**Kick-off: test, sort and taping machine for SMD inductors**

Makers of SMD power inductors still test and pack by hand between two benches. They want one machine that takes inductors from stick tubes, tests them, sorts out the failures and packs the good ones in tape. We plan 40 machines a year.

**Work and interfaces**
- Inductor: 10 × 7 × 5 mm, 1.6 g, height scatter 0.2 mm. Pressing down on it: 5 N at most.
- Supplied in tubes 500 × 10 × 8 mm, wall 1 mm, 48 parts each, either way round.
- Tests: polarity; inductance, Q and resistance; 500 V between winding and core. Withstand failures are kept apart from the other rejects.
- Output: 24 mm embossed tape to EIA-481, pocket pitch 12 mm, heat-sealed cover tape 21.3 mm wide, 330 mm reels. All parts lie the same way round, peel force is to the standard, and every pocket is checked before sealing. Empty tape comes on 560 mm reels.

**Targets**
- 6,000 parts an hour; ten minutes between tube loadings.
- Floor space 2.5 × 1.0 m with the controls in working position; height 1.7 m; mass 450 kg, for the customers' goods lifts.
- Tubes, reject containers and finished reels are handled 0.75 to 1.35 m above the floor.
- 230 V single phase on a 16 A circuit; compressed air at 0.6 MPa.
- Controls usable from front and rear; their grip takes 200 N downward.
- Fingers are kept out of the handling and sealing areas while it runs. Opening a guard by hand stops it. Jams are cleared without tools.

**Our shop**
We build special machines in small batches. There is no budget for moulds or press tools, and one fitter must be able to align a machine without scraping or matched parts.

---

## What 0.6 seconds must contain

6,000 parts an hour is 0.6 s a part. Changing a tube costs about 0.85 s every 48 parts, so the beat must be 0.58 s.

The work needs eleven places: pick, centre, polarity, turn, LCR, sort, withstand, sort, turn, tape, and a purge for anything left behind. They must work at the same time. The second turning station re-seats the part square shortly before the tape.

## A ring of heads over a fixed table

| Choice | Taken | Alternative | Why it loses |
|---|---|---|---|
| Transfer | 16 vacuum heads on an indexing turret | Walking beam | Two 0.15 s moves and two 0.1 s lifts use 0.5 s. In line, feeder, stations and taper need about 2.25 m before any controls; round a turret they need 1.85 m |
| Lift | One cam-driven press plate | A cylinder at each of eight stations | 8.5 mm at 150 mm/s takes 0.11 s down and up, against 0.10 s, and eight "up" signals must agree before each index |
| Tube feed | Level tube, parts blown out | Tube tilted 35° | Its rear end rises 287 mm, which puts the magazine's top at 1.49 m; the limit is 1.35 m |
| Tape position | Sensor on the sprocket holes beside the nozzle | Count sprocket steps only | The sprocket is 363 mm away. At 0.2 mm per ten holes the error can reach 1.8 mm; the pocket has 0.2 mm each side |

The tape track and its idler wheel lie under the taping station's two neighbours and block them. That makes 13 positions, so 12 heads are too few and I take 16.

## Holding and pressing a 1.6 g part

- **Beat:** index 0.15 s, press down and up 0.10 s, half a turn in a rotator 0.10 s. That is 0.35 s, leaving 0.23 s more for measuring.
- **Grip:** 65 kPa on a 3 mm cup gives 0.46 N. Lifting at 20 m/s² needs 1.6 g × 30 m/s² = 0.05 N.
- **Lift:** a raised part's underside is at 178 mm above the table and the tape cover's top at 177.1 mm. The tallest part still clears by 0.7 mm.
- **Force:** the sprung pusher gives 5.4 N and the head's return spring takes 2.9 N, so the part feels 2.5 N.
- **Cam:** near mid-stroke the springs push back with about 135 N. On a 5 mm eccentric that is 0.7 N m; the servo is rated at 1.27 N m.
- **Turret:** a step needs an estimated 7 N m, against 33 N m available.

## Tubes in, tape out

Ten minutes is 1,000 parts, or 21 tubes. The magazine takes 29, which weigh 2.9 kg. Drawing out the lowest against friction of 0.3 on both faces needs 17 N; the shuttle has 90 N.

Each sealing shoe has an edge 0.5 × 36 mm and its own spring. 19 N on 18 mm² is 1.06 MPa, and 0.1 mm of height error changes it by only 3%. Two shoes and the lift spring need 46 N; the 12 mm cylinder pushes with 56 N before friction. The edge spans three pockets, so each length is pressed three times.

The knife is raked 4.2 mm over its width. A straight blade would shear 24 × 0.3 mm at once: at 40 MPa that is 288 N, and the cylinder pulls 42 N. The rake brings it down to about 11 N.

A camera looks into the pockets ahead of the shoes.

## Materials and processes at 40 a year

The most numerous milled pieces, such as the head body, reach 640 a year. Nearly everything is therefore cut, folded, turned or milled.

| Pieces | Material | Process, and what it asks of the shape |
|---|---|---|
| Frame | S235 box section, 2 mm wall | Sawn and welded; twelve pads are milled level afterwards |
| Table, 20 mm | S235 | Stress-relieved, milled, ground, nickel plated |
| Doors, side panels, hood | DC01 sheet | Laser cut, folded or rolled, powder coated |
| Station posts, feeder and taper plates | 6061-T6 | Milled and anodised; rounded inside corners, edge threads cut in jigs |
| Turret disc | 7075-T6 | Milled; rim, bore and head grooves in one set-up |
| Spindles, vacuum rotor, centring jaws | 420 stainless | Machined, hardened, ground; spindles and rotor have radiused shoulders against quench cracks |
| Camshaft | 16MnCr5 | Turned, case-hardened, ground |
| Feed track; tape track up to the sprocket | 304 | Milled, electropolished so that parts slide |
| Sealing shoes; knife and die | H13; D2 | Cut to profile, hardened, ground |
| Nozzle tips; test blocks | Antistatic PEEK; acetal | Turned; milled |
| Contact blades | Phosphor bronze, 0.3 mm | Laser cut, gold plated |
| Skirt round the heads | Clear PC | Routed, bent hot |

A 30 mm table would add about 66 kg, which takes the pieces' sum of 392 kg past the limit.

**Bought:** cam indexer, gearbox, servos, steppers, cylinders, guides, bearings, meters, camera, vacuum pump and controls.

## Building it with one fitter

1. Weld the frame; fit floor, electrical plate, pump and meters.
2. Lower the table onto its pads and hoist the index drive into its bore from below.
3. Fit stations, feeder and taper.
4. Fit hub, apron, disc and heads. A gauge pin sets each station under a nozzle, within the 0.8 mm play each way of its foot holes. This replaces matched parts.
5. Fit column, press and pendant; wire and hose; then fit hood and doors.

## Check against the brief

- **6,000 an hour:** to be tested. Motion leaves room, but measuring and track-filling times are unknown.
- **Ten minutes between loadings:** the magazine meets it with almost 14. The empties' troughs miss it: four across and five high they hold 20 tubes up to the front wall, and ten minutes can empty 21, which won't fall so neatly. Their front walls must be higher; how many tubes they then catch is to be tested.
- **5 N on the part:** 2.5 N at rest. At full speed the nozzle lands at about 0.14 m/s, and that peak is to be tested. Missed if a part was left in a nest: the second is then pressed with about 7.5 N. The pushers need a flatter spring: 5.4 N as now, but at most 7 N with a second part under them. Less 2.3 N of return spring, that leaves 4.7 N at rest; the nozzle meets a second part near mid-stroke, at about 0.31 m/s, and that peak is to be tested too. The feeder's finger also squeezes parts sideways with 10 N, to be tested for chipping.
- **Tests:** to be tested. Four contact blades at 0.6 N take nearly all the nozzle's force, so a weak pusher means a light contact.
- **Separate rejects:** met; each of the two sorters has two cups. A cup holds roughly 170 loose parts, and the machine halts before one is full. A bad batch will stop it often.
- **Tape format:** met for the 24 mm track and the reel arbors. Orientation, placing within 0.2 mm, pocket check and peel force are to be tested.
- **Size:** met for work from the front, 2.26 × 0.90 × 1.50 m with the pendant along the machine. Missed with the pendant swung fully to the rear, where it stands out about 0.7 m behind the table. The box must turn 180° on the arm, so that the screen faces the rear with the arm along the machine; whether the cables bear the extra twist is to be tested.
- **Mass:** the pieces add up to 392 kg, more than my first estimate of 350 kg but under 450 kg; to be weighed.
- **Handling heights:** met. Reel axis 0.85 m, cups about 0.9 m, top of magazine 1.20 m.
- **Supply:** met for air, which is regulated down to 0.5 MPa. The current isn't shown: servos, power supply, pump and meters are rated at 1,710 W, or 7.4 A, but losses, power factor and any other mains load come on top. The makers' input currents must be added up against the 16 A.
- **Controls front and rear:** met; arm and box each swing 150°, which leaves the screen 30° off square at the rear until the box turns 180°.
- **200 N on the grip:** met. 200 N × 0.95 m and roughly 75 N m from the pendant's own weight give 70 MPa in the 38/28 mm spigot of S235.
- **Fingers kept out:** to be tested with a test finger. Missed at the tube shuttle (90 N) and the sorter trays (33 N), which move outside the skirt and need a risk assessment. Both need hinged, interlocked covers, open only where tubes and parts pass, and the shuttle's must also shut in the tube lifts (28 N) and the blow head (42 N); emptying a cup then stops the machine and its vacuum valves drop out, so the heads must be run empty first.
- **Stop on opening:** met for servos, steppers and air; skirt and doors are interlocked, and opening one cuts these drives and vents the air. Missed for the reel motor, which only the controller stops: it must move to the switched 24 V. The run-down time is to be measured.
- **Jams without tools:** met at the heads, where the skirt lifts 85 mm by hand. Missed in the feed track and the tape track, whose covers have ten and six screws; the feed track's must be tight for the air to drive the parts. Both tracks' covers need hand clamps and an interlock instead; whether the feed track stays tight is to be tested. Missed also at the sealer and the cutter, where guard and tape bridge have two screws each; they need the same clamps and interlock, and a warning that the shoes stay hot.
- **Alignment by one fitter:** to be tested; nothing is scraped or matched.
- **40 a year without moulds or press tools:** met. Not costed.

The model below still lacks these six changes: pushers, pendant box, trough walls, shuttle and tray covers, clamps on tracks, sealer and cutter with their interlock and hot-shoe warning, and the reel motor's feed. I won't release it until all six are in.

design.py (build123d, millimetres) builds the pieces and their assembly, and ends with product, the parts list, where each made piece names the folder of its shop programs. Its other words: bodies: what moves as one, the first standing still; joins: how the copies of a body hold; joints: a tree, each at 0 in the pose drawn; stops: copies that meet at the end of a range; couples: gears, screws, belts and cables; followers: pushed along until they touch; springs: their two ends; order: each copy with the way it comes from, and how far; show: about six seconds of the product at work; bends: pressed aside as the other moves; carries: the load of its use; yearly: how many are made in a year; spec: the ratings, loads, sizes and flows of such a product; drives: what moves each axis; tools: tool points with their payload; harnesses: wires and cables with their ends, holds and runs, cut to length. Part 1 of 11:

FILE: design.py
"""Turret machine that tests, sorts and tapes SMD inductors: tube feeder, 16 vacuum heads, nine stations, taper."""

import math
from contextlib import contextmanager
from functools import cache

from build123d import *


def grid(us, vs):
    return [(u, v) for u in us for v in vs]


def corners(du, dv, u=0, v=0):
    return grid((u - du / 2, u + du / 2), (v - dv / 2, v + dv / 2))


def polar(r, angles, u=0, v=0):
    return [(u + r * math.cos(math.radians(a)), v + r * math.sin(math.radians(a))) for a in angles]


def evenly(count, start=0):
    return [start + 360 * k / count for k in range(count)]


def shifted(points, du, dv=0):
    return [(u + du, v + dv) for u, v in points]


UP, DOWN, RIGHT, LEFT, BACK, FRONT = (0, 0, 1), (0, 0, -1), (1, 0, 0), (-1, 0, 0), (0, 1, 0), (0, -1, 0)
MIDDLE = [(0, 0)]

# ---- Sizes: metric screws
PITCH = {2: 0.4, 3: 0.5, 4: 0.7, 5: 0.8, 6: 1, 8: 1.25, 10: 1.5, 12: 1.75, 16: 2}
CLEARANCE = {2: 2.4, 3: 3.4, 4: 4.5, 5: 5.5, 6: 6.6, 8: 9}
WELD_CLEARANCE = {4: 5.5, 5: 6.6}  # for screws that go into the welded frame
HEAD = {2: 3.8, 3: 5.5, 4: 7, 5: 8.5, 6: 10, 8: 13}
HEX_KEY = {2: 1.5, 3: 2.5, 4: 3, 5: 4, 6: 5, 8: 6}
NUT = {5: (8, 4.7), 8: (13, 4), 16: (24, 8)}  # across flats, height
WASHER = {5: (10, 1), 8: (16, 1.6)}  # outside diameter, thickness
ROD_NUT = {3: (5.5, 1.5), 4: (7, 2), 5: (8, 2.5)}  # thin nuts lock the cylinders' rods in their lugs
FINE_NUT = {8: (12, 3)}  # M8 x 1, of cylinder noses and proximity switches
LOCK_NUT = {8: (13, 6.8, 9.2)}  # across flats, height of the hexagon, and over the nylon ring
PIN_FIT, BUSH_FIT, JOURNAL_FIT = 0.02, 0.03, 0.01  # interference of dowels, of bushes, and of ball bearings on their shafts
RING_PROUD, WHEEL_END_PLAY = 0.2, 0.5  # the second flange of a pair of bearings stands off its plate, and a wheel off the bearing behind it
ROOT_R, SMALL_ROOT_R = 1, 0.5  # inside corners of hardened pieces
DOWEL_D, DOWEL_HALF = 6, 10  # locating dowels
DIAMOND_D, DIAMOND_W, DIAMOND_LAND = 5.95, 4.5, 1  # a diamond pin's head, over its lands and across its relief; it takes up 0.12 of hole distance each way
DIAMOND_SHANK_L, DIAMOND_COLLAR_D, DIAMOND_COLLAR_T, DIAMOND_SEAT_D, DIAMOND_SUNK = 8, 8, 2, 9, 2.2  # its collar is shut in a counterbore between the two pieces

# ---- Sizes: the work
PART_L, PART_W, PART_H = 10, 7, 5  # its height scatters by 0.2; the inductor lies with its length along the turret's radius
TUBE_L, TUBE_W, TUBE_H, TUBE_WALL = 500, 10, 8, 1
TAPE_W, TAPE_T, HOLE_PITCH, POCKET_PITCH = 24, 0.3, 4, 12  # EIA-481 embossed tape, 24 mm
TAPE_Y, HOLE_LINE_Y = -1.25, -11.5  # middle of the tape and its sprocket holes, from the pockets' line
REEL_D, REEL_HUB_D, REEL_INSIDE, REEL_CHEEK, ARBOR_D = 330, 100, 24.4, 2, 12.8  # EIA-481 reel, bore 13
REEL_W = REEL_INSIDE + 2 * REEL_CHEEK

# ---- Sizes: faces of bought units
RAIL_L, RAIL_HOLES, GUIDE_H, BLOCK_HOLES = 70, grid((-30, -10, 10, 30), (0,)), 10, corners(10, 15)  # size 9 guide
WIDE_RAIL_L, WIDE_RAIL_HOLES, WIDE_GUIDE_H, WIDE_BLOCK_HOLES = 120, grid((-45, -15, 15, 45), (0,)), 12, corners(12, 21)
BLOCK_TAP, BLOCK_GRIP = 3, 2.5  # the blocks are sold with threads this shallow, and the screws stop short of their end
COMPACT_L, COMPACT_STROKE, COMPACT_ROD, COMPACT_HOLES = 27, 10, 12, [(-7.75, -7.75), (7.75, 7.75)]  # bore 12
TURNED_COMPACT_HOLES = [(x, -y) for x, y in COMPACT_HOLES]
PEN_NOSE, FITTING_L, PORT_THREAD, PORT_FACE = 8, 15, 6, (10, 0.5)
PEN = {6: (8, 40, 6, 3, 10), 10: (12, 46, 8, 4, 20), 16: (18, 47, 10, 5, 20)}  # bore: square, length, nose, rod, rod's reach
COMPACT_PORTS, TWIN_PORTS, PORT_L = (RIGHT, 12.5, grid((0,), (-6, -22))), (DOWN, -65, grid((0,), (-8, 8))), 4  # M5
REED, COMPACT_REED, TWIN_REED = (4, 4, 16), ((10.5, -7, -14), RIGHT), ((0, -16.5, -57), DOWN)  # a reed switch's middle, and the way its lead leaves
TWIN_PLATE_TOP, TWIN_HOLES, TWIN_PLATE_HOLES = 6.5, grid((-14.5, 14.5), (-30,)), grid((0,), (-14, 14))
INDEX_SERVO, PRESS_SERVO, SERVO_OUTLETS = (80, 140), (60, 118), ((8, 36), (-8, 10))  # square, length; power and encoder cable
INDEX_SERVO_HOLES, PRESS_SERVO_HOLES = polar(45, evenly(4, 45)), polar(35, evenly(4, 45))
SMALL_STEPPER_HOLES, TAPE_STEPPER_HOLES, TAPE_STEPPER_PILOT = corners(31, 31), corners(47.14, 47.14), 38.1  # NEMA 17, NEMA 23
GEAR_MOTOR_OFFSET = 7
GEAR_MOTOR_HOLES = polar(15.5, (60, 120, 240, 300), -GEAR_MOTOR_OFFSET)
SENSOR_HOLES = grid((-9.5, 9.5), (0,))
EYE_HOLES, EYE_LENS = grid((-6, 6), (0,)), [(0, -10)]
PROXIMITY_D, PROXIMITY_L, SHORT_SWITCH_L, PROXIMITY_GAP = 8, 50, 30, 1  # M8 x 1
GEARHEAD_L, GEARHEAD_HUB_D, GEARHEAD_SCREW_Z, GEARHEAD_RATIO = 90, 36, -72, 5
BUSHING_HOLES = polar(16, evenly(2, 45))
CAM_COUPLING, WHEEL_COUPLING, SLIP_COUPLING = (34, 50, 15, 14, 5), (26, 30, 10, 8, 4), (20, 20, 10, 6, 3)  # diameter, length, bores, set screw

# ---- Sizes: springs; wire, outside diameter, active coils, free length
VALVE_SPRING, HEAD_SPRING, PRESS_SPRING = (1.2, 12, 7, 30), (0.5, 8, 12, 40), (1.6, 18, 8, 56)
JAW_SPRING, LINK_COIL, BRAKE_SPRING = (0.4, 4, 9, 15.5), (0.9, 9, 45, 58), (1.2, 13.4, 4, 17)
REEL_SPRING, DANCER_SPRING, LIFT_SPRING, SHOE_SPRING = (1.8, 20, 3.5, 23), (0.9, 7.5, 12, 23), (0.6, 6, 26, 27), (1, 8, 4, 12)

# ---- Sizes: table and cabinet
TABLE_L, TABLE_W = 1100, 800
TOP, TABLE_T, TABLE_SUNK, TABLE_EDGE, PAD_T, PAD_S = 800, 20, 9, 0.5, 10, 30
TABLE_SCREWS = grid((-407, 0, 407), (-380, 380)) + grid((-520, 520), (-280, 0, 280))
HATCH_AT, HATCH_D, HATCH_T, HATCH_EDGE, HATCH_SCREW = (-255, -50), 128, 8, 1, [(-50, 20)]
SPARE_TAPS = {
    5: corners(40, 40, -470, 320) + polar(21, evenly(4), -420, 115) + polar(21, evenly(4, 67.5), -344, 165) + polar(21, evenly(4, 22.5), -470, 39)
    + [(-270, 198), (-240, 198), (-270, 168), (-270, -298), (-240, -298), (-154, -190), (-134, -190), (-85, -244), (-91, -259), (515, -81), (-103, 134), (-126, 112), (165, 120)],
    6: [(308, -115), (308, -153), (-66, -267), (-11, -293), (358, -280), (400, -321), (509, -293), (12, -375), (93, -375)],
    8: [(310, 195), (307, 167), (277, 162), (532, 167), (307, -63), (532, -63), (310, -91)],
}
SPARE_BORES = {30: (-470, 320), 22: (-230, 180), 14: (-320, 18), 52: (400, -280)}
SPARE_TAP_DEEP, SEAL_W = 10, 38  # spare threads are blind and spare bores plugged from below, and a seal closes the gap between the pads
TUBE_S, TUBE_WIDE, FRAME_WALL = 40, 60, 2  # frame sections
FRAME_LOW, FRAME_HIGH = 100, TOP - TABLE_T - PAD_T
SILL, LINTEL = FRAME_LOW + TUBE_S, FRAME_HIGH - TUBE_S
BAY_L, BAY_W, BAY_H, BAY_Z = TABLE_L - 2 * TUBE_WIDE, TABLE_W - 2 * TUBE_S, LINTEL - SILL, (SILL + LINTEL) / 2
LEG_X, LEG_Y = (TABLE_L - TUBE_WIDE) / 2, (TABLE_W - TUBE_S) / 2
CROSS_FRONT_Y, CROSS_REAR_Y, CROSS_HOLES_X, STAND_HOLES_X = -150, 130, (-400, -135, 135, 400), (165, 245)
CORNER_AT, CORNER_T, FOOT_AT, CASTOR_AT = (490, 300), 16, (-30, 40), (-20, -65)
FLOOR_T, PANEL_T, PANEL_DEEP, SIDE_HOLES_Y, SIDE_HOLES_X = 2, 1.2, 20, (-250, 250), 20
FLOOR_TOP, SIDE_PANEL_W = SILL + FLOOR_T, BAY_W - 2
LEDGE_L, LEDGE_H, LEDGE_T, LEDGE_HOLES_Y = 700, 16, 6, (-210, 210)
LEDGES_Z = (SILL + LEDGE_H / 2, LINTEL - LEDGE_H / 2)
FLOOR_SCREWS = grid((SIDE_HOLES_X - LEG_X, LEG_X - SIDE_HOLES_X), SIDE_HOLES_Y)  # the feet of the electrical plate and the reel stand hold its middle
DOOR_W, DOOR_GAP, DOOR_X, DOOR_PIVOT_X, DOOR_PIVOT_IN, DOOR_SWING = 483, 3, 243.5, 475, 10, 117.8
PULL_X, PULL_Z, CATCH_X, CATCH_HOLES = 250, 620, 50, grid((-14, 14), (-371,))
CATCH_BAR_L, CATCH_Z, MAGNET = 160, LINTEL - LEDGE_T, (18, 11, 3)
LOCK_Z, LOCK_D, LOCK_FLATS, LOCK_CAM_L, LOCK_CAM_T, DOOR_TILT = 695, 19, 16, 45, 3, 16  # over each pull
POWER_BUTTON_X, BUTTON_D = 362, 22
RAIL_PIVOT_HOLES, RIVET_NUT_D, RIVET_NUT_HEAD = grid((-DOOR_PIVOT_X, DOOR_PIVOT_X), (DOOR_PIVOT_IN - TUBE_S / 2,)), 7, 1
FLUSH_NUT_HEAD, SIDE_RAIL_HOLES, CROSS_RAIL_HOLES = 8, grid((-SIDE_HOLES_X, SIDE_HOLES_X), SIDE_HOLES_Y), grid(CROSS_HOLES_X + STAND_HOLES_X, (0,))
PLATE_FEET, STAND_FEET = grid(CROSS_HOLES_X, (CROSS_REAR_Y,)), grid(STAND_HOLES_X, (CROSS_FRONT_Y,))
CATCH_BAR_HOLES = [(x + side * CATCH_X, 0) for side in (-1, 1) for x, _ in CATCH_HOLES]
VENT_S, VENT_T, FAN_T, FAN_HOLES = 84, 10, 25, corners(71.5, 71.5)
INLETS, OUTLETS = grid((0, 120, 240), (280,)), grid((-60, 60, 180), (620,))  # y, z
ISOLATOR_AT, ISOLATOR_HOLES, REGULATOR_AT, REGULATOR_HOLES = (-290, 640), corners(36, 36), (-190, 560), grid((-28, 28), (0,))
PANEL_Y, PANEL_PLATE_T, PANEL_L = CROSS_REAR_Y + TUBE_S / 2, 5, 900  # electrical plate
PANEL_FACE, PLATE_BORE, PLATE_BORE_AT = PANEL_Y + PANEL_PLATE_T, 50, (-40, 330)
DUCTS_Z, DIN_Z, DRIVES_Z, STRIP_L, STRIP_HOLES_X = (190, 460, 690), 575, 325, 860, (-400, 0, 400)
DIN_UNITS = {  # places; width, height, depth, terminals in a row
    "Breaker": ((-400, -360), (36, 84, 76, 2)), "Mains filter": ((-300,), (46, 100, 80, 3)), "Contactor": ((-240,), (45, 78, 94, 4)),
    "Safety relay": ((-200,), (22.5, 100, 118, 4)), "Power supply": ((-140,), (80, 125, 118, 4)), "Controller": ((0,), (190, 90, 88, 16)),
    "Heater controller": ((120, 160), (30, 96, 90, 6)), "Fibre amplifier": ((180,), (10, 72, 52, 1)), "Terminal strip": ((300,), (200, 60, 64, 18)),
}
DUCT_W, DUCT_H, DUCT_PITCH, MOUNT_H = 40, 60, 20, 4.5
STRIP_SLOT = (CLEARANCE[4], 7)  # ducts and the top-hat rail are sold with slots along their floor
TABLE_DUCT_AT, TABLE_DUCT_L, TABLE_DUCT_HOLES = (40, -160), 740, grid((-330, -10, 290), (0,))
HOSE_DUCT_AT, HOSE_DUCT_L, HOSE_DUCT_HOLES = (-280, 640), 300, grid((-110, 110), (0,))
DUCTS = {"Duct": STRIP_L, "Table duct": TABLE_DUCT_L, "Hose duct": HOSE_DUCT_L}
SERVO_DRIVES_X, SERVO_DRIVE_H, STEPPER_DRIVERS_X, STEPPER_DRIVER_H, SOCKET_PROUD = (-390, -310), 150, (-230, -170, -110), 110, 3
BOARD_AT, BOARD_L, BOARD_W, BOARD_T, BOARD_HOLES, STANDOFF_L = (250, DRIVES_Z), 160, 100, 1.6, corners(150, 90) + corners(56, 32), 10
SENSED = ("dwell", "tube", "centring cone", "shuttle", "sorter 1", "blow head", "sorter 2", "tube lift 1", "pitch", "tube lift 2", "sealer", "shutter", "cutter", "part", "power", "air")
BOARD_ROW, BOARD_HEADER, HEADER_NETS = 41, (13, 0), ["+24V", "Y1", *[f"X{n}" for n in range(1, 17, 2)], "GND", "Y2", *[f"X{n}" for n in range(2, 17, 2)]]
BOARD_INPUTS = dict(zip(SENSED, grid(range(-36, 63, 14), (-BOARD_ROW, BOARD_ROW))))
BOARD_OUTPUTS, BOARD_SUPPLY = {"seal valve": (-64, -BOARD_ROW), "reel motor": (-51, -BOARD_ROW)}, (-58, BOARD_ROW)
MANIFOLD_AT, MANIFOLD_L, MANIFOLD_HOLES, VALVES_X = (-290, 510), 306, corners(294, 40), range(-130, 131, DUCT_PITCH)
MANIFOLD_OUTLETS, MANIFOLD_INLETS, MANIFOLD_SOCKET = (BACK, 27, grid(VALVES_X, (5.5, 14.5))), (FRONT, -27, grid((-100, 100), (10,))), (RIGHT, MANIFOLD_L / 2, (0, 12))
DUMP_VALVE_AT, DUMP_VALVE_FOOT, DUMP_VALVE_HOLES = (MANIFOLD_AT[0] + MANIFOLD_INLETS[2][0][0], 400), 3.5, grid((-26, 26), (-22,))
PUMP_AT, PUMP_HOLES, METERS_AT, METER_H, GLAND_AT = (-150, -10), corners(100, 140), (-360, -170), 96, (-420, 300)
PUMP_FEET = shifted(PUMP_HOLES, *PUMP_AT)
METERS, METER_SOCKETS = ("Withstand tester", "Polarity meter", "Lcr meter"), grid((24, 46, 68, 90), (26,))
G_QUARTER = (13.16, 1.337)  # G1/4: diameter, pitch
PUMP_PORT = (G_QUARTER[0], UP, 136, [(0, -44)], 11)
FLOOR_EARTHS, TABLE_EARTH = corners(720, 650) + [(340, 250)], (340, 240)
PLATE_EARTHS, DOOR_EARTH, PANEL_EARTH, BOX_EARTH = [(420, 525)], (-230, 12), (255, 12), (150, 50)  # studs of the protective earth
LUG_GAP, LOCK_WASHER_T = 0.8, 0.6  # a ring terminal lies under each toothed washer
SUPPLY_X, SUPPLY_Z, SUPPLY_D, SUPPLY_HUB_D, SUPPLY_ROLL_D, STAND_Y, STAND_T = 205, 440, 560, 150, 420, -174, 4  # carrier tape reel in the cabinet
REEL_BRAKE_D, REEL_WASHER_T, REEL_SPRING_L, REEL_COLLAR_L = 60, 3, 16, 12

# ---- Sizes: index drive, from the indexer's top face on the turret axis
INDEXER_HALF, INDEXER_H, INDEXER_HOLES, INDEXER_BOSS, INDEXER_FLANGE_Z = 80, 160, corners(130, 130), 126, 32
INPUT_Y, INPUT_Z, BELT_CENTRES, PULLEY_X, PULLEY_TEETH, PULLEY_D = 80, -80, 180, -92, 25, 62.3
MOTOR_PLATE_T, MOTOR_PLATE_W, MOTOR_PLATE_L, MOTOR_PLATE_HOLES, GUARD_DEEP = 10, 110, 290, corners(84, 76), 60
GUARD_SCREWS_Z, INDEX_SERVO_PILOT = (-60, 60), 70
FLAG_X, FLAG_BRACKET_Z, FLAG_BRACKET_L, FLAG_BRACKET_HOLES = 104, -123, 40, grid((-10, 10), (-6,))
FLAG_D, FLAG_HUB_D, FLAG_T, FLAG_ARC = 70, 41, 1.5, 160  # the arc lies 10 degrees inside each end of the dwell
FLAG_GUARD, FLAG_GUARD_Z = (84, 102, FLAG_BRACKET_L), -90  # width, height, depth

# ---- Sizes: turret and press; heights are above the table
TURRET_X, TURRET_Y, HEADS, NOZZLE_R = 60, -50, 16, 162.5
STEP = 360 / HEADS
SEAT, STROKE, PUSHER_GAP = 170, 8.5, 1.5  # level of every nest, nozzle stroke, idle stroke of the pushers
OVERTRAVEL = 0.5  # the part is seated this far before the stroke ends; the pusher's spring and the contact blades take it up
PRESS_STROKE = STROKE + PUSHER_GAP
DOWEL_ANGLE = 30
HUB_Z, HUB_HOLES, HUB_SPIGOT, TURRET_HOLES, TURRET_DOWEL = INDEXER_FLANGE_Z - TABLE_T, polar(50, evenly(6)), 46, polar(30, evenly(6)), polar(30, (DOWEL_ANGLE,))
HUB_DOWEL = polar(50, (DOWEL_ANGLE,))  # a diamond pin in line with the disc's dowel; the spigot centres the hub, and the pin fixes only its angle
DISC_Z, DISC_T, DISC_D, DISC_EDGE, HUB_BORE = 192, 12, 300, 0.5, 25
ROTOR_Z, ROTOR_T, ROTOR_SUNK, VALVE_D, PORT_R, SHOE_T, STATOR_T = DISC_Z + DISC_T, 26, 6, 112, 44, 6, 16
SHOE_Z = ROTOR_Z + ROTOR_T
STATOR_Z = SHOE_Z + SHOE_T
VALVE_BUSH, SHOE_D, SHOE_BORE, SHOE_RELIEF = (45, 50), VALVE_D - 6, 58, (78, 1)
VACUUM_ARCS, VALVED_PORTS = ((96, 206), (6, 84), (276, 354), (231, 264)), (90, 0, 270, 225)
STATOR_PORTS = [(a + b) / 2 for a, b in VACUUM_ARCS] + list(VALVED_PORTS)
SHOE_HOLES, TORQUE_PINS, VALVE_SPRING_L, VALVE_SPRING_SUNK = polar(35, evenly(3, 20)), polar(42, evenly(3, 60)), 23, 3
HEAD_Z, HEAD_H, HEAD_TAB_T, HEAD_HOLES, HEAD_PORT_Z, HEAD_PIN_X, HEAD_SPRING_L = 198, 40, 8, grid((-24,), (-6.5, 6.5)), 24, -9, 24
HEAD_BACK, HEAD_W, HEAD_SUNK, HEAD_PLAY = DISC_D / 2 - NOZZLE_R, 22, 2, 0.15
HEAD_TAB_Z = ROTOR_Z - HEAD_SUNK - HEAD_Z
ROTOR_PORT_Z, PORT_DEEP, ROTOR_JOURNAL = HEAD_Z + HEAD_PORT_Z - ROTOR_Z, VALVE_D / 2 - PORT_R + 2, VALVE_BUSH[0] - 0.05
SPINDLE_D, TIP_BORE, TIP_SEAT = 5.97, 5, 5.04
FORK_Z, FORK_H, SPINDLE_TOP, COLLAR_D, COLLAR_T, BUSH_L = HEAD_H + HEAD_SPRING_L, 10, 76, 9, 3, 10
TIP_Z, ORIFICE = SEAT + PART_H + STROKE - OVERTRAVEL - HEAD_Z, 0.5
PRESS_Z, PRESS_T, PRESS_D, PRESS_GUIDES, PRESS_SPRING_L = 292, 8, 345, polar(85, evenly(3, 30)), 40
HEAD_PLATE_Z, HEAD_PLATE_T, PRESS_SHAFT_D, BUSHING_D, BUSHING_L, BUSHING_FLANGE = 315, 25, 12, 21, 51, 6
HEAD_PLATE_TOP = HEAD_PLATE_Z + HEAD_PLATE_T
SPRING_CAP_Z = HEAD_PLATE_Z + BUSHING_L + PRESS_SPRING_L
CAM_Z, CAM_D, FOLLOWER_D, FOLLOWER_POST_Y, FOLLOWER_HOLES = 385, 50, 19, -17, grid((-6, 6), (0,))
CAM_W, CAM_JOURNAL, CAM_SEAT, CAM_BEARING_W, CAM_SPACER_L, PRESS_SERVO_PILOT = 10, 15 + JOURNAL_FIT, 32.01, 9, 27, 50  # bearings 6002, tight on the shaft and sliding in the housing
CAM_END_D, CAM_FLAT, CAM_KEY, CAM_FLOAT, CAM_KEEPER_T, CAM_KEEPER_HOLES = 14.98, 6.5, 5, 0.2, 2, grid((-29, 29), (0,))
PUSHER_PIN, PUSHER_L, PRESS_SWITCH_AT = 9, 49, polar(122, (STEP,))
FOLLOWER_Z, FOLLOWER_GRIP = CAM_Z + PRESS_STROKE / 2 - CAM_D / 2 - FOLLOWER_D / 2, 10.5
CAM_HOUSING_Y, CAM_BLOCK_L, CAM_HOUSING_L, CAM_WALL_T, CAM_HOUSING_HOLES = 24, 48, 113, 12, grid((-27, 27), (57, 91))
CAM_HOUSING_W, CAM_HOUSING_H, COUPLING_GUARD_HOLES = 70, 80, grid((-20, 20), (CAM_BLOCK_L - 10,))
CAM_SHOULDER_Y, CAM_STACK_L = CAM_HOUSING_Y, 2 * CAM_BEARING_W + CAM_SPACER_L
FOOT_Y, FOOT_S, FOOT_T, FOOT_HOLES = 350, 200, 18, corners(160, 130)
FOOT_SLOT, FOOT_RECESS, FOOT_SUNK = (CLEARANCE[8], 19), (15, 25), 9
COLUMN_Y, COLUMN_W, COLUMN_D, CAP_T, CAP_HOLES, CABLE_BORE = 332, 80, 120, 18, corners(50, 84), 40
COLUMN_H, COLUMN_WALL = HEAD_PLATE_Z - CAP_T - FOOT_T, 5
HOOD_D, HOOD_TAIL_W, HOOD_TAIL_Y, HOOD_SCREWS = 386, 92, 397, grid((-75.5, 75.5), (85, 132))
HOOD_LOW, HOOD_HIGH, HOOD_T, SKIRT_LOW, SKIRT_T, SKIRT_PLAY, SKIRT_LIFT = 310, 438, 1.5, 163, 2, 1, 85
SKIRT_D, SKIRT_TOP = HOOD_D - 2 * (HOOD_T + SKIRT_PLAY), HOOD_HIGH - SKIRT_LIFT
SKIRT_GUIDES, SKIRT_ROD_R, SKIRT_ROD_D, SLIDER_H, SLIDER_W, SLIDER_BACK = (45, 135, 270), 181.5, 8, 50, 34, -6.5
HOLDING_MAGNET, HOLDING_MAGNET_AT, GRIPS, GRIP_Z, GRIP_L, GRIP_H, GRIP_PROUD = (6, 3), [(0, 11)], (0, 180), 200, 44, 8, 12
APRON_Z, APRON_T, APRON_D, APRON_BORE, APRON_POST_D, APRON_GAP = 169.5, 3, 374, 82, 12, 1.5
SKIRT_NOTCHES = (  # first and last angle, and top: over the right sorter's cups, the feed track, the finger's cylinder, the pinch roller, the bare tape and the tape track
    (-15, 15, APRON_Z), (190, 209, 180.5), (209, 226, 178.5), (236, 244.5, 187), (244.5, 260, 178), (260, 310, 180.5))
SHIELD_Y, SHIELD_W, SHIELD_T, SHIELD_FOOT, SHIELD_HOLES = 183, 86, 2, 26, grid((-25, 25), (199,))
HOOD_SWITCH_R, HOOD_SWITCH_HOLES, HOOD_POST_D, RISER_R = 155, grid((0,), (-14, 14)), 16, 115
HUB_GUARD_D, HUB_GUARD_H, HUB_GUARD_T, HUB_GUARD_R, HUB_GUARD_BORE, HUB_GUARD_RIM, HUB_GUARD_SCREWS = 132, 40, 1.5, 4, 80, 168, polar(77.5, evenly(3, 90))

# ---- Sizes: stations; x runs outward from the nozzle, z up from the table
PICK, CENTRING, TESTS, ROTATORS, SORTERS, PLACE, PURGE = 202.5, 180, (157.5, 112.5, 67.5), (135, 337.5), (90, 0), 270, 225
PRESSED = (PICK, CENTRING, *TESTS, *ROTATORS, PLACE)
POST_HALF, POST_W, POST_FOOT_T, TALL_POST, SHORT_POST = 22, 34, 12, 120, 72  # heights
LOOM_R, LOOM_Z, STATION_BORES = 100, 45, polar(115, (205, 335))  # the stations' leads and hoses run round the hub
POST_FEET, POST_HOLES, SETTING_HOLE = grid((34,), (-11, 11)), [(-17, -10), (17, 10)], 6.6  # with this play each station is set under a nozzle by a gauge pin
BLADE_T, BLADE_W, BLADE_L, BLADES_Y, BLADE_TIP, CLAMP_T = 0.3, 2.5, 22, (-1.6, 1.6), 2.5, 4
CLAMPS_X, CLAMP_L, CLAMP_WINDOW, BLADE_TAB, BLADE_GROOVE = (-18, 18), 44, 28, 3, 0.2
CLAMP_HOLES = grid(CLAMPS_X, CLAMPS_X)
TERMINAL_BLADES = grid((0, 180), BLADES_Y[1:])  # the side from which a blade reaches under the part, and its groove
NEST_BLADES = (TERMINAL_BLADES, grid((0, 180), BLADES_Y), TERMINAL_BLADES + grid((90, 270), (0,)))  # polarity, LCR, withstand
PICKUP_D, PICKUP_L, PICKUP_TOP, PICKUP_SCREW_Z = 6, 20, SEAT - 1.5, 156
HOME_SWITCH_Z, HOME_FLAT_L = 110, 10
NEST_TOP, NEST_FLOOR, NEST_TAPER, NEST_LEDGE, NEST_END_PLAY = 2, -1.5, 30, 0.3, 0.2  # the part's long edges seat on walls that lean 30 degrees
NEST_POCKET, NEST_LEAD = (PART_L + NEST_END_PLAY - 2 * NEST_LEDGE, PART_W - 2 * NEST_LEDGE), NEST_LEDGE + NEST_TOP * math.tan(math.radians(NEST_TAPER))
BELT_COVER_H, BELT_COVER_SUNK, BELT_ROOM = 28, 3, 20
ROTATOR_PLATE_T, ROTATOR_SHELF_T, ROTATOR_MOTOR_X, SMALL_PULLEY_D, ROTATOR_SEAT = 14, 5, 56, 12.2, 16.02  # bearings F625: k5 on the nest, slid into the seat with retaining compound
SMALL_PULLEY_Z, SMALL_PULLEY_L, NEST_SHOULDER_D, NEST_CLIP_T, NEST_CLIP_ROOM = TALL_POST + ROTATOR_PLATE_T + 2, 16, 8, 0.7, 0.3
NEST_GROOVE_Z = TALL_POST - 1 - RING_PROUD - NEST_CLIP_ROOM
SORTER_PLATE_T, SORTER_RAIL_AT, SORTER_BLOCK_Y, SORTER_CYLINDER_AT, SORTER_STROKE, SORTER_EAR_T = 14, (37, 10), -8, (55, 12), 30, 4.5
CUP_L, CUP_W, CUP_H, CUP_T, CUPS_X, CUPS_Y, TRAY_FLOOR, TRAY_LUG_Y = 70, 30, 56, 1.5, 27, (0.1, -30.1), 6, -38
PURGE_CUP_X, PURGE_SHELF_T, CHUTE_HOLES, CHUTE_RAMP = 43, 8, grid((-5, 5), (6,)), [(22, 92), (50, 72)]
JAW_BLOCK_Z, JAW_Z, JAW_TOP, JAW_W, JAW_L, JAW_OPEN, JAW_SEAT, JAW_POCKET, KEEPER_T = 124, 158, 166, 14, 14, 3.5, 11.5, 22, 1.5
KEEPER_HOLES = corners(28, 36)

# ---- Sizes: tube feeder; x runs along the tube toward the turret, from the middle of the deck
FEEDER_R = 658
PICK_X = FEEDER_R - NOZZLE_R
FEEDER_BASE_T, FEEDER_FEET, FEEDER_CABLES = 15, grid((140, 240), (-15, 110)), (210, 50)
DECK_HALF, DECK_FRONT, DECK_REAR, DECK_Z, DECK_T = 300, -31, 218, 136, 8
DECK_TOP = DECK_Z + DECK_T
WALLS_X, WALL_T, WALL_FEET_Y, DECK_SCREWS_Y = (-169, 169), 12, (14, 110), (0, 70)
FEEDER_LOOM, TAIL_WAY = (-8, 35), (-286, 60)  # where leads and hoses pass the walls and the deck
BARS_X, RAILS_X, LIFTS_X, SHUTTLE_GUIDES_X = (-114, 114), (-87, 87), (-155, 155), (-70, 70)
MAGAZINE_Y, LIFT_STROKE, STACKED_TUBES = 70, 20, 3
TUBE_Z = SEAT - TUBE_WALL + 0.2  # the parts step down onto the track
RAIL_TOP, FORK_FLOOR, FORK_GAP, FORK_LEAD = 156, 4, TUBE_W + 0.2, 2
LIFT_Z = TUBE_Z - FORK_FLOOR - TWIN_PLATE_TOP - LIFT_STROKE
TROUGHS_X, TROUGH_HOLES, TROUGH_DEEP, TROUGH_T = (-140, 178), grid((52, 80), (-18,)), 70, 1.5
BAR_TOP, BAR_LOW, BAR_GAP, BAR_LEAD = RAIL_TOP + TUBE_H - 0.5, DECK_TOP + 2, TUBE_W + 0.8, 1
TUBE_RAIL_HOLES, RISER_HOLES = grid((0,), (-18, 46)), grid((0,), (55, 71))
RISER_Y, RISER_PLAY = (49, 77), 2  # so short that each bar covers its slot in the deck over the whole stroke
SHUTTLE_Z, SHUTTLE_T, SHUTTLE_BLOCK_Y, SHUTTLE_AXIS_Z, SHUTTLE_BRACKET_Y, SHUTTLE_LUG_Y = FEEDER_BASE_T + WIDE_GUIDE_H, 8, 28, 48, -26, 119
LUG_T, LUG_HOLES = 10, grid((-11, 11), (0,))
STACK_X, SEATED_X, END_PLATE_T, END_FOOT_T, MAGAZINE_H, CHEEK_L, CHEEK_W = 6, 11, 10, 8, 250, 30, 20
END_PLATES_X = [STACK_X + side * (TUBE_L + 1 + END_PLATE_T) / 2 for side in (-1, 1)]
END_PLATE_Z = DECK_TOP + END_FOOT_T
END_PLATE_FEET_Y, CHEEKS_Y, CHEEK_Z, CHEEK_HOLES_Z = (52, 88), (MAGAZINE_Y - 15.5, MAGAZINE_Y + 15.5), RAIL_TOP + TUBE_H + 0.5, (45, 205)
TAIL_X, TAIL_SLOTS = END_PLATES_X[0], [(-27, 108), (18, 108), (-27, 36)]
ROOF_Z, ROOF_TOP, ROOF_HOLES = TUBE_Z + TUBE_H + 0.2, 185, grid((26, 38), (4,))
BLOW_X, BLOW_AXIS_Z, BLOW_FEET, BLOW_SEAL_T = -273, 185, grid((14,), (-9, 9)), 2
BLOW_TRAVEL = COMPACT_STROKE - BLOW_SEAL_T  # the seal meets the tube before the piston lands, also a tube that is 1 short
TRACK_X = SEATED_X + TUBE_L / 2
TRACK_L, TRACK_W, TRACK_H, TRACK_TOP, TRACK_POSTS_X, TRACK_POST_HOLES = 245, 40, 20, SEAT + PART_H + 0.5, (345, 445), grid((0,), (-12, 12))
SEAT_L, SEAT_HOLES, COVER_HOLES_X, COVER_Y, COVER_T = 18, grid((10,), (-10, 10)), (284, 330, 376, 422, 468), TRACK_W / 4, 1.5
TUBE_EYE_AT, FENCE_X, FENCE_T = (80, 10), 18, 12
MOUTH_W, ROOF_LEAD, ROOF_LEAD_L = 8.6, 1.2, 10  # the track's mouth is wider and higher than the tube's bore
SHUTTER_SHELF_Z, SHUTTER_Y, SHUTTER_EAR_X, SHUTTER_X, SHUTTER_SCREW_Z = 157.5, 32.5, 370, 435, 138
SHUTTER_STROKE, SHUTTER_SLIDE_T, SHUTTER_LUG_X, SHUTTER_T = 10, 8.5, -43, 1
FINGER_X, FINGER_STROKE, FINGER_BRACKET_T, FINGER_HOLES = PICK_X - PART_L, 5, 8, grid((-7, 7), (-11,))
FINGER_TRAVEL = FINGER_STROKE - 1  # it pinches the second part before the piston lands

# ---- Sizes: taper; x as on the table, y from the line of the tape's pockets
TAPER_BASE_T, TAPER_CABLES, TAPER_FEET = 12, (423, 126), [(-62, -3.5), (-62, -35.5), (110, -8), (250, -8), (410, 90), (436, 90)]
TAPE_SLOT = ((-48, -32), (-17, 14))  # the carrier tape comes up through table and base
PLATE_T, FRONT_PLATE_Y, BACK_PLATE_Y = 10, -27.5, 26.5  # the plates' inner faces
FRONT_FACE, BACK_FACE = FRONT_PLATE_Y - PLATE_T, BACK_PLATE_Y + PLATE_T
FRONT_FEET, BACK_FEET = grid((-25, 210, 445), (FRONT_PLATE_Y - PLATE_T / 2,)), grid((290, 410, 570, 730), (BACK_PLATE_Y + PLATE_T / 2,))
TAPE_Z, WHEEL_D, SPROCKET_TEETH, SPROCKET_T, IDLER_X, WHEEL_X = SEAT + PART_H, 76, 60, 0.8, -4, 423
WHEEL_Z, SPROCKET_BORE, SPROCKET_HOLES, WHEEL_SCREW_Y, WHEEL_SEAT = TAPE_Z - WHEEL_D / 2, 24, polar(20, evenly(3, 30)), 18, 19.02
WHEEL_BORE, WHEEL_JOURNAL, WHEEL_SHAFT_D = 10, 10 + JOURNAL_FIT / 2, 9.98  # bearings F6800: k5 on the shaft, slid into H7 seats with retaining compound; wheels and couplings slide on
FRONT_DOWELS, BACK_DOWELS = grid((10, WHEEL_X), (FRONT_PLATE_Y - PLATE_T / 2,)), grid((305, 440), (BACK_PLATE_Y + PLATE_T / 2,))  # they hold the sprocket's two seats in line
DIAMOND_PINS, ROUND_DOWELS = zip(FRONT_DOWELS, BACK_DOWELS)  # each plate's round dowel is the one under the sprocket
FEED_ROLLER_D, FEED_ROLLER_AT, HANGER_X, HANGER_Y, HANGER_LOW, HANGER_HOLES = 60, (62, -58), (9, 74), -21, -134, grid((24, 60), (-42,))
DANCER_PIVOT, DANCER_L, DANCER_H, DANCER_W, DANCER_SWING, DANCER_LEVER, DANCER_SWITCH_AT = (56, -100), 70, 14, 22.8, 40, 20, (34, -115)
DANCER_AT, DANCER_EYE = polar(DANCER_L, (180 + DANCER_SWING / 2,), *DANCER_PIVOT) + polar(DANCER_LEVER, (90 + DANCER_SWING / 2,), *DANCER_PIVOT)
DANCER_POSTS = [polar(DANCER_H / 2 + 4, (180 + side * (DANCER_SWING / 2 + 90),), *polar(45, (180 + side * DANCER_SWING / 2,), *DANCER_PIVOT)[0])[0] for side in (1, -1)]  # its lower and upper stop
TRACK_POCKETS, POCKET_LAND, COVER_TAPE_T, COVER_ROLL_D, GUIDE_ROLLER_D = range(-5, 38), 1.5, 0.048, 96, 14
GUIDE_TOP, GUIDE_DEEP, GUIDE_REAR, GUIDE_SCREW_Z, TAPE_TRACK_X, TAPE_TRACK_SCREWS_X = TAPE_Z + 0.6, 20, 15.5, 162, (18, 401), (70, 210, 350)
TAPE_COVER_X, TAPE_COVER_HOLES = (30, 310), grid((40, 155, 230), (-25, 13.25))
CHANNEL_PLAY, DATUM_PLAY, SIDE_SPRINGS_X, SIDE_SPRING_Y, SIDE_SPRING_L, SIDE_SPRING_W, SIDE_SPRING_T = 0.4, 0.02, (TURRET_X + 10, 300), 14.5, 48, 1, 0.5
HOLE_SENSOR_AT, HOLE_SENSOR_THREAD, HOLE_SENSOR_NOSE, MOUTH_LEAD, MOUTH_ANGLE = (TURRET_X - 1.5 * HOLE_PITCH, HOLE_LINE_Y), 9, 2, 1, 15
LINK_Y, LINK_W, LINK_H, LINK_AXLES, LINK_SPRING, PINCH_D, PINCH_W = -50.5, 16, 14, (32, 52), 42, 20, 20
LINK_LIFTS = (10, 25)  # the first roller opens by 7 for a tape 5.6 deep, and stays under the heads
PINCH_REACH = (WHEEL_D + PINCH_D) / 2 + TAPE_T
LINK_PIVOTS = [(18, WHEEL_Z + math.sqrt(PINCH_REACH ** 2 - (18 - LINK_AXLES[1] - IDLER_X) ** 2)), (WHEEL_X + LINK_AXLES[0], WHEEL_Z + PINCH_REACH)]
PINCH_AXLE_D, LINK_HOOK_T = 9, 8
LINK_STOPS = [polar(reach, (180 - lift,), x, z + PINCH_AXLE_D / 2)[0] for reach, lift, (x, z) in zip(LINK_AXLES[::-1], LINK_LIFTS, LINK_PIVOTS)]  # tops of the lifted axles
LINK_EYES = shifted(LINK_PIVOTS, -LINK_SPRING, -LINK_H / 2 - 6)
LINK_SPRING_L = 90
LINK_POSTS = [(x, eye[1] - math.sqrt((LINK_SPRING_L + 8) ** 2 - (x - eye[0]) ** 2)) for x, eye in zip((44, 377), LINK_EYES)]
MOTOR_MOUNT_L, TAPE_STEPPER_S, TAPE_STEPPER_L, KNOB_Y, SENSOR_POST_H, SENSOR_POST_HOLES = 39, 56, 76, 160, 102, grid((0,), (-7, 7))
PLATE_POST_X, PLATE_POST_W, PLATE_POST_D, PLATE_POST_FEET, PLATE_POST_SCREWS_Z, VALVE_Z, VALVE_HOLES = 343, 46, 36, grid((-12, 12), (18,)), (60, 140), 215, grid((0,), (-20, 20))
PLATE_POST_H, PLATE_POST_BEVEL = 240, 6
CAMERA_AT, CAMERA_Z, CAMERA_D, SHELF_T, SHELF_HOLES = (290, -7), 270, 32, 10, grid((-12, 12), (5,))
SEALER_X, CUTTER_X, SLIDE_H, SLIDE_W, SLIDE_BLOCK_Z, SLIDE_HOLES = 358, TURRET_X + 38.5 * POCKET_PITCH, 44, 36, 24, grid((-13, 13), (0,))
SLIDE_GRIP, SLIDE_Y, SEAL_GUARD_HOLES = 25 - BLOCK_GRIP, (-15, BACK_PLATE_Y - GUIDE_H), grid((-30, 57), (215,))
SADDLE_T, SADDLE_H, SADDLE_BORE, SADDLE_AT, SADDLE_HOLES, LIFT_STUD = 14, 10, 6.5, (sum(SLIDE_Y) / 2, 14), grid((-11, 11), (0,)), [(0, 5)]
SHOE_H, SEAL_PAD_T, SEAL_LINES_Y, SHOE_PINS_X, HEATER_D, HEATER_Z, PROBE_Z = 21, 10, (-9.2, 9.2), (-8.5, 8.5), 6, 8, 14.5
SHOE_FLOAT, SHOE_PIN_D, SHOE_PIN_SLOT, SHOE_PIN_THREAD, SHOE_SPRING_L, PAD_SLEEVE_D, PAD_SLEEVE_FLANGE = 2, 4, 4.6, 4, 10, 5, 1
SEALER_WAYS, SEALER_WAY_D = [(450, 266), (410, 287)], 16
SEAL_TRAVEL = COMPACT_STROKE - 1  # the shoes land here, and the slide goes on against their springs
SEAL_EDGE_Z = TAPE_Z + TAPE_T + SEAL_TRAVEL
SLIDE_Z = SEAL_EDGE_Z + SHOE_H + SHOE_FLOAT + SEAL_PAD_T
SLIDE_RAIL_Z, SLIDE_CYLINDER_Z = SLIDE_Z + 8, SLIDE_Z + SLIDE_H + COMPACT_ROD
KNIFE_T, DIE_X, EXIT_END_X, EXIT_BAR_X, EXIT_FRONT, DIE_SCREWS_X, EXIT_SCREWS_X = 3, 445, 615, (465, 670), -16, (475, 505), (540, 595)
CUTTER_Z = SLIDE_Z - COMPACT_STROKE  # the cutter rests at the foot of its stroke
KNIFE_Y, TANG_Y, TANG_Z, KNIFE_HOLES, KNIFE_HOLDER_T, KNIFE_LAND = (-14.5, 12), (-33, -17.5), (-64, -47), grid((-25,), (-59.5, -51.5)), 5, 0.1
KNIFE_EDGE = [(y, TAPE_Z - CUTTER_Z - drop) for y, drop in zip(KNIFE_Y, (9.1, 4.9))]  # it rests under the pockets, and ends 0.5 or more past the die
BRIDGE_T, DIE_L, BRIDGE_X, DIE_HOLES, BRIDGE_HOLES = 6, 50, (3.5, 63), grid((-42, -22), (20.5,)), grid((26, 53), (20.5,))
DIE_FACE = -KNIFE_T / 2 - 0.03
GUIDE_ROLLER, TENSION_ROLLER, ROLLER_L, ROLLER_FLANGE_D = (324, 345), (478, 305), 39.7, 18  # heights
COVER_GUIDE_FLAT, COVER_GUIDE_PLAY, COVER_GUIDE_SETTING, COVER_GUIDE_SCREW_Z = 7.3, 0.1, 1, 9
COVER_GUIDE = (GUIDE_ROLLER[0], GUIDE_TOP + COVER_GUIDE_FLAT + 0.2)
TENSION_AXLE_D = 10
COVER_REEL_AT, COVER_HUB_D, COVER_CORE_D, COVER_TAPE_W, KEEPER_DISC_D, COVER_HUB_REAR, COVER_HUB_FRONT = (520, 430), 100, 76, 21.3, 220, 14, -33.5
COVER_ROLL_Y, BRAKE_SPRING_L, FELT_T = COVER_TAPE_W / 2, 13, 2
HUB_RING, HUB_GROOVE_W, HUB_MARKS_R = (71, 3), 4, 29
COVER_EYE_AT = (COVER_REEL_AT[0], COVER_REEL_AT[1] - HUB_MARKS_R - EYE_LENS[0][1])
TAKE_UP_AT, TAKE_UP_L, TAKE_UP_HOLES = (778, 50), 28, [(side * 23 - GEAR_MOTOR_OFFSET, side * 23) for side in (-1, 1)]

# ---- Sizes: pendant; heights are above the table
PENDANT_AT, ARM_L, ARM_S, ARM_WALL, ARM_SWING = (410, 261), 700, 40, 3, (-45, 105)
KNUCKLE_BORE, KNUCKLE_PORT, SUPPORT_T = 28, 24, 6
PENDANT_FOOT_S, PENDANT_FOOT_T, PENDANT_FEET = 92, 20, corners(70, 70)
SOCKET_Z, SOCKET_H, SOCKET_D, SOCKET_FLANGE_D, SOCKET_FLANGE_T, SOCKET_HOLES, SPIGOT_D, KNUCKLE_H = 600, 50, 48, 80, 8, polar(33, evenly(4)), 38, 45
POST_BORE, POST_FLANGE_T, CLAMP_SCREW_Z, SPIGOT_PLAY, STOP_COLLAR_T, STOP_LUG_H, STOP_LUG_ANGLE = 52, 10, 30, 0.03, 5, 10, 60
KNUCKLE_Z = SOCKET_H + STOP_COLLAR_T
PENDANT_POST_D, PENDANT_POST_H = 60, SOCKET_Z - POST_FLANGE_T - PENDANT_FOOT_T
BOX_L, BOX_D, BOX_H, BOX_T, BOX_FRONT = 430, 118, 290, 1.5, -49
BOX_COVER_L = 280
BOX_COVER_H, BOX_COVER_LAP = 180, 16
BOX_COVER_SCREWS = grid(*(((BOX_COVER_LAP - size) / 2, (size - BOX_COVER_LAP) / 2) for size in (BOX_COVER_L, BOX_COVER_H)))
SCREEN_X, SCREEN_L, SCREEN_H, SCREEN_HOLES, BUTTONS_X, STOP_Z, BUTTONS_Z = -30, 312, 238, corners(300, 226), 163, 85, (10, -40, -90)
SCREEN_SOCKETS = grid((-60, -20), (-80,))  # supply and network
HANDLE_Y, HANDLE_HOLES_Z, LID_SCREWS_Z, LID_DEEP, LID_SCREW_IN, LID_L = 10, (-60, 60), (-100, 100), 18, 11, BOX_L - 2 * BOX_T - 0.6

# ---- Where the modules stand
MACHINE = Location()
TURRET = Pos(TURRET_X, TURRET_Y, TOP)
INDEXER = TURRET * Pos(0, 0, -TABLE_T)
FEEDER = TURRET * Rot(0, 0, PICK - 180) * Pos(-FEEDER_R, 0, 0)
TAPER = Pos(0, TURRET_Y - NOZZLE_R, TOP)
HANGER = TAPER * Pos(0, HANGER_Y, 0)
PENDANT = Pos(*PENDANT_AT, TOP)
STATION = {angle: TURRET * Rot(0, 0, angle) * Pos(NOZZLE_R, 0, 0) for angle in evenly(HEADS)}
HOOD_SWITCH = Rot(0, 0, SKIRT_GUIDES[0]) * Pos(HOOD_SWITCH_R, 0, HEAD_PLATE_TOP)  # from the turret's axis

# ---- Materials and finishes
PAINTED = ("mild steel S235", "#8c8c8c paint")
SHEET = ("steel DC01", "#8c8c8c paint")
BARE_SHEET = ("aluminium 5052-H32", "aluminium")
PLATED = ("mild steel S235", "#8c8c8c satin nickel")
SHAFT = ("steel C45", "nickel steel")
ALUMINIUM = ("aluminium 6061-T6", "#919191 anodised aluminium")
STAINLESS = ("stainless steel 304", "stainless steel")
HARD_STAINLESS = ("stainless steel 420", "stainless steel")
TOOL_STEEL = ("tool steel D2", "steel")
SPRING = ("spring steel", "steel")
ACETAL = ("acetal (POM)", "white plastic")
CLEAR_PC = ("PC", "clear")
GREY, DARK = "grey plastic", "dark grey plastic"


# ======== Features. Each starts at a face: `way` is where the face looks, `at` its coordinate, and points are the other two coordinates.

def spot(way, at, point=(0, 0)):
    place = list(point)
    place.insert([abs(w) for w in way].index(1), at)
    return tuple(place)


def seat(way, at, point=(0, 0)):
    """A place on a face, with z out of the face and, on upright faces, y up."""
    return Plane(spot(way, at, point), x_dir=RIGHT if way[2] else Vector(UP).cross(Vector(way)), z_dir=way).location


def span(size):
    return size if isinstance(size, tuple) else (-size / 2, size / 2)


def rect(u, v, radius=0):
    (u0, u1), (v0, v1) = span(u), span(v)
    return [(u0, v0, radius), (u1, v0, radius), (u1, v1, radius), (u0, v1, radius)]


def symmetric(half):
    return half + [(u, -v, *radius) for u, v, *radius in reversed(half)]

def sector(r, first, last):
    """An outline that covers a disc of radius r between two angles."""
    return MIDDLE + polar(2 * r, [first + (last - first) * k / 4 for k in range(5)])


def on_table(frame, points):
    return [tuple((frame * Pos(*point)).position)[:2] for point in points]


def sketch_plane(way, at):
    plane = Plane.XY if way[2] else Plane.XZ if way[1] else Plane.YZ
    return Plane(spot(way, at), x_dir=plane.x_dir, z_dir=plane.z_dir)


def block(x, y, z, mode=Mode.ADD):
    """Each size is (from, to), or one number for a width about 0."""
    spans = [span(size) for size in (x, y, z)]
    with Locations(tuple(min(s) for s in spans)):
        Box(*(abs(b - a) for a, b in spans), align=Align.MIN, mode=mode)


def notch(x, y, z):
    block(x, y, z, Mode.SUBTRACT)


def drawn(outline, plane):
    """A sketch of corners (u, v) or (u, v, radius)."""
    with BuildSketch(plane) as sketch:
        Polygon(*[corner[:2] for corner in outline], align=None)
        for u, v, *radius in outline:
            if radius and radius[0]:
                fillet(sketch.vertices().sort_by_distance((u, v, 0))[0], radius[0])
    return sketch.sketch


def prism(outline, way, at, depth, mode=Mode.ADD):
    """An outline, extruded from a face inward."""
    extrude(drawn(outline, sketch_plane(way, at)), amount=depth, dir=-Vector(way), mode=mode)


def pocket(outline, way, at, depth):
    prism(outline, way, at, depth, Mode.SUBTRACT)


def slot(width, length, angle, way, at, points, depth):
    with BuildSketch(sketch_plane(way, at)) as sketch:
        with Locations(*points):
            SlotOverall(length, width, rotation=angle)
    extrude(sketch.sketch, amount=depth, dir=-Vector(way), mode=Mode.SUBTRACT)


def boss(d, way, at, points, length):
    with Locations(*[seat(way, at, point) for point in points]):
        Cylinder(d / 2, length, align=(Align.CENTER, Align.CENTER, Align.MIN))


def hexagon(flats, top, depth, mode=Mode.ADD):
    prism(polar(flats / math.sqrt(3), evenly(6)), UP, top, depth, mode)


def bores(d, places, depth, tip=0):
    """`tip` is the angle of the drill's point, where that is drawn."""
    with Locations(*places):
        Cylinder(d / 2, depth, align=(Align.CENTER, Align.CENTER, Align.MAX), mode=Mode.SUBTRACT)
        if tip:
            with Locations((0, 0, -depth)):
                Cone(0, d / 2, d / 2 / math.tan(math.radians(tip / 2)), align=(Align.CENTER, Align.CENTER, Align.MAX), mode=Mode.SUBTRACT)


def drill(d, way, at, points, depth, **how):
    bores(d, [seat(way, at, point) for point in points], depth, **how)


def radial(d, r, z, angles, depth, **how):
    bores(d, [Rot(0, 0, angle) * seat(RIGHT, r, (0, z)) for angle in angles], depth, **how)


def tap(m, way, at, points, depth, **how):
    """A thread of that depth; the tap drill goes two pitches further."""
    drill(m, way, at, points, depth)
    drill(round(m - PITCH[m], 1), way, at, points, depth + 2 * PITCH[m], **how)


def clear(m, way, at, points, depth, sunk=0):
    """A screw's clearance hole, counterbored `sunk` deep."""
    drill(CLEARANCE[m], way, at, points, depth)
    if sunk:
        drill(HEAD[m] + 1, way, at, points, sunk)


def nut_seats(top, points):
    """Holes in a thin wall, countersunk for flush rivet nuts."""
    with Locations(*[(*point, top) for point in points]):
        CounterSinkHole(RIVET_NUT_D / 2, FLUSH_NUT_HEAD / 2, FRAME_WALL, 90)


def revolved(profile, axis=Axis.Z, mode=Mode.ADD):
    """A closed profile of (radius, place along the axis), about z or y."""
    revolve(drawn(profile, Plane.XZ if axis == Axis.Z else Plane.XY), axis, mode=mode)


def turned(start, steps, bore=0, lead=0, axis=Axis.Z):
    """Steps of (diameter, where it ends), with a chamfer of `lead` on both ends."""
    outer, here = [], start
    for d, end in steps:
        outer += [(d / 2, here), (d / 2, end)]
        here = end
    if lead:
        (first, _), (last, _) = outer[0], outer[-1]
        outer = [(first - lead, start), (first, start + lead), *outer[1:-1], (last, here - lead), (last - lead, here)]
    revolved([(bore / 2, start), *outer, (bore / 2, here)], axis)


def round_root(builder, d, at, radius, axis=Axis.Z):
    """Rounds the inside corners where diameter d meets the shoulder `at`, so that the quench starts no crack there."""
    rims = builder.edges().filter_by(GeomType.CIRCLE).filter_by_position(axis, at - 0.01, at + 0.01)
    fillet(rims.filter_by(lambda rim: math.isclose(2 * rim.radius, d)), radius)


def box_tube(u, v, wall, way, at, length):
    prism(rect(u, v, 2 * wall), way, at, length)
    pocket(rect(u - 2 * wall, v - 2 * wall, wall), way, at, length)


def folded(path, t, way, at, depth, bend=1):
    """Sheet that lies to the left of a path, with an inside radius of `bend` thicknesses."""
    points, inside = [Vector(*point) for point in path], bend * t
    normals = [(b - a).normalized().rotate(Axis.Z, 90) for a, b in zip(points, points[1:])]
    near, far = [], []
    for point, before, after in zip(points, normals[:1] + normals, normals + normals[-1:]):
        turn = round(before.cross(after).Z, 6)
        other = point + (before + after) * (t / (1 + before.dot(after)))
        near.append((point.X, point.Y, turn and (inside + t if turn > 0 else inside)))
        far.append((other.X, other.Y, turn and (inside if turn > 0 else inside + t)))
    prism(near + far[::-1], way, at, depth)


def tray(length, width, deep, t):
    """A sheet on z = 0 with its four edges folded up; above their reliefs the corners close to 0.3."""
    for way, across, along in ((BACK, length, width - 4 * t), (RIGHT, width, length - 4 * t)):
        folded([(-across / 2, deep), (-across / 2, 0), (across / 2, 0), (across / 2, deep)], t, way, along / 2, along)
    for side in (-1, 1):
        block(length - 2 * t - 0.4, (side * (width / 2 - t), side * width / 2), (3 * t, deep))
        block((side * (length / 2 - t), side * length / 2), width - 2 * t - 0.4, (3 * t, deep))


# ======== The list of pieces: make_side_rail is the piece "Side rail", in the folder side_rail.

PIECES = {}


def listed(entry):
    def enter(function):
        folder = function.__name__.removeprefix("make_")
        PIECES[folder.replace("_", " ").capitalize()] = entry if "bought" in entry else {"folder": folder, **entry}
        return cache(function)
    return enter


def made(stock, **more):
    return listed({"material": stock[0], "finish": stock[1], **more})
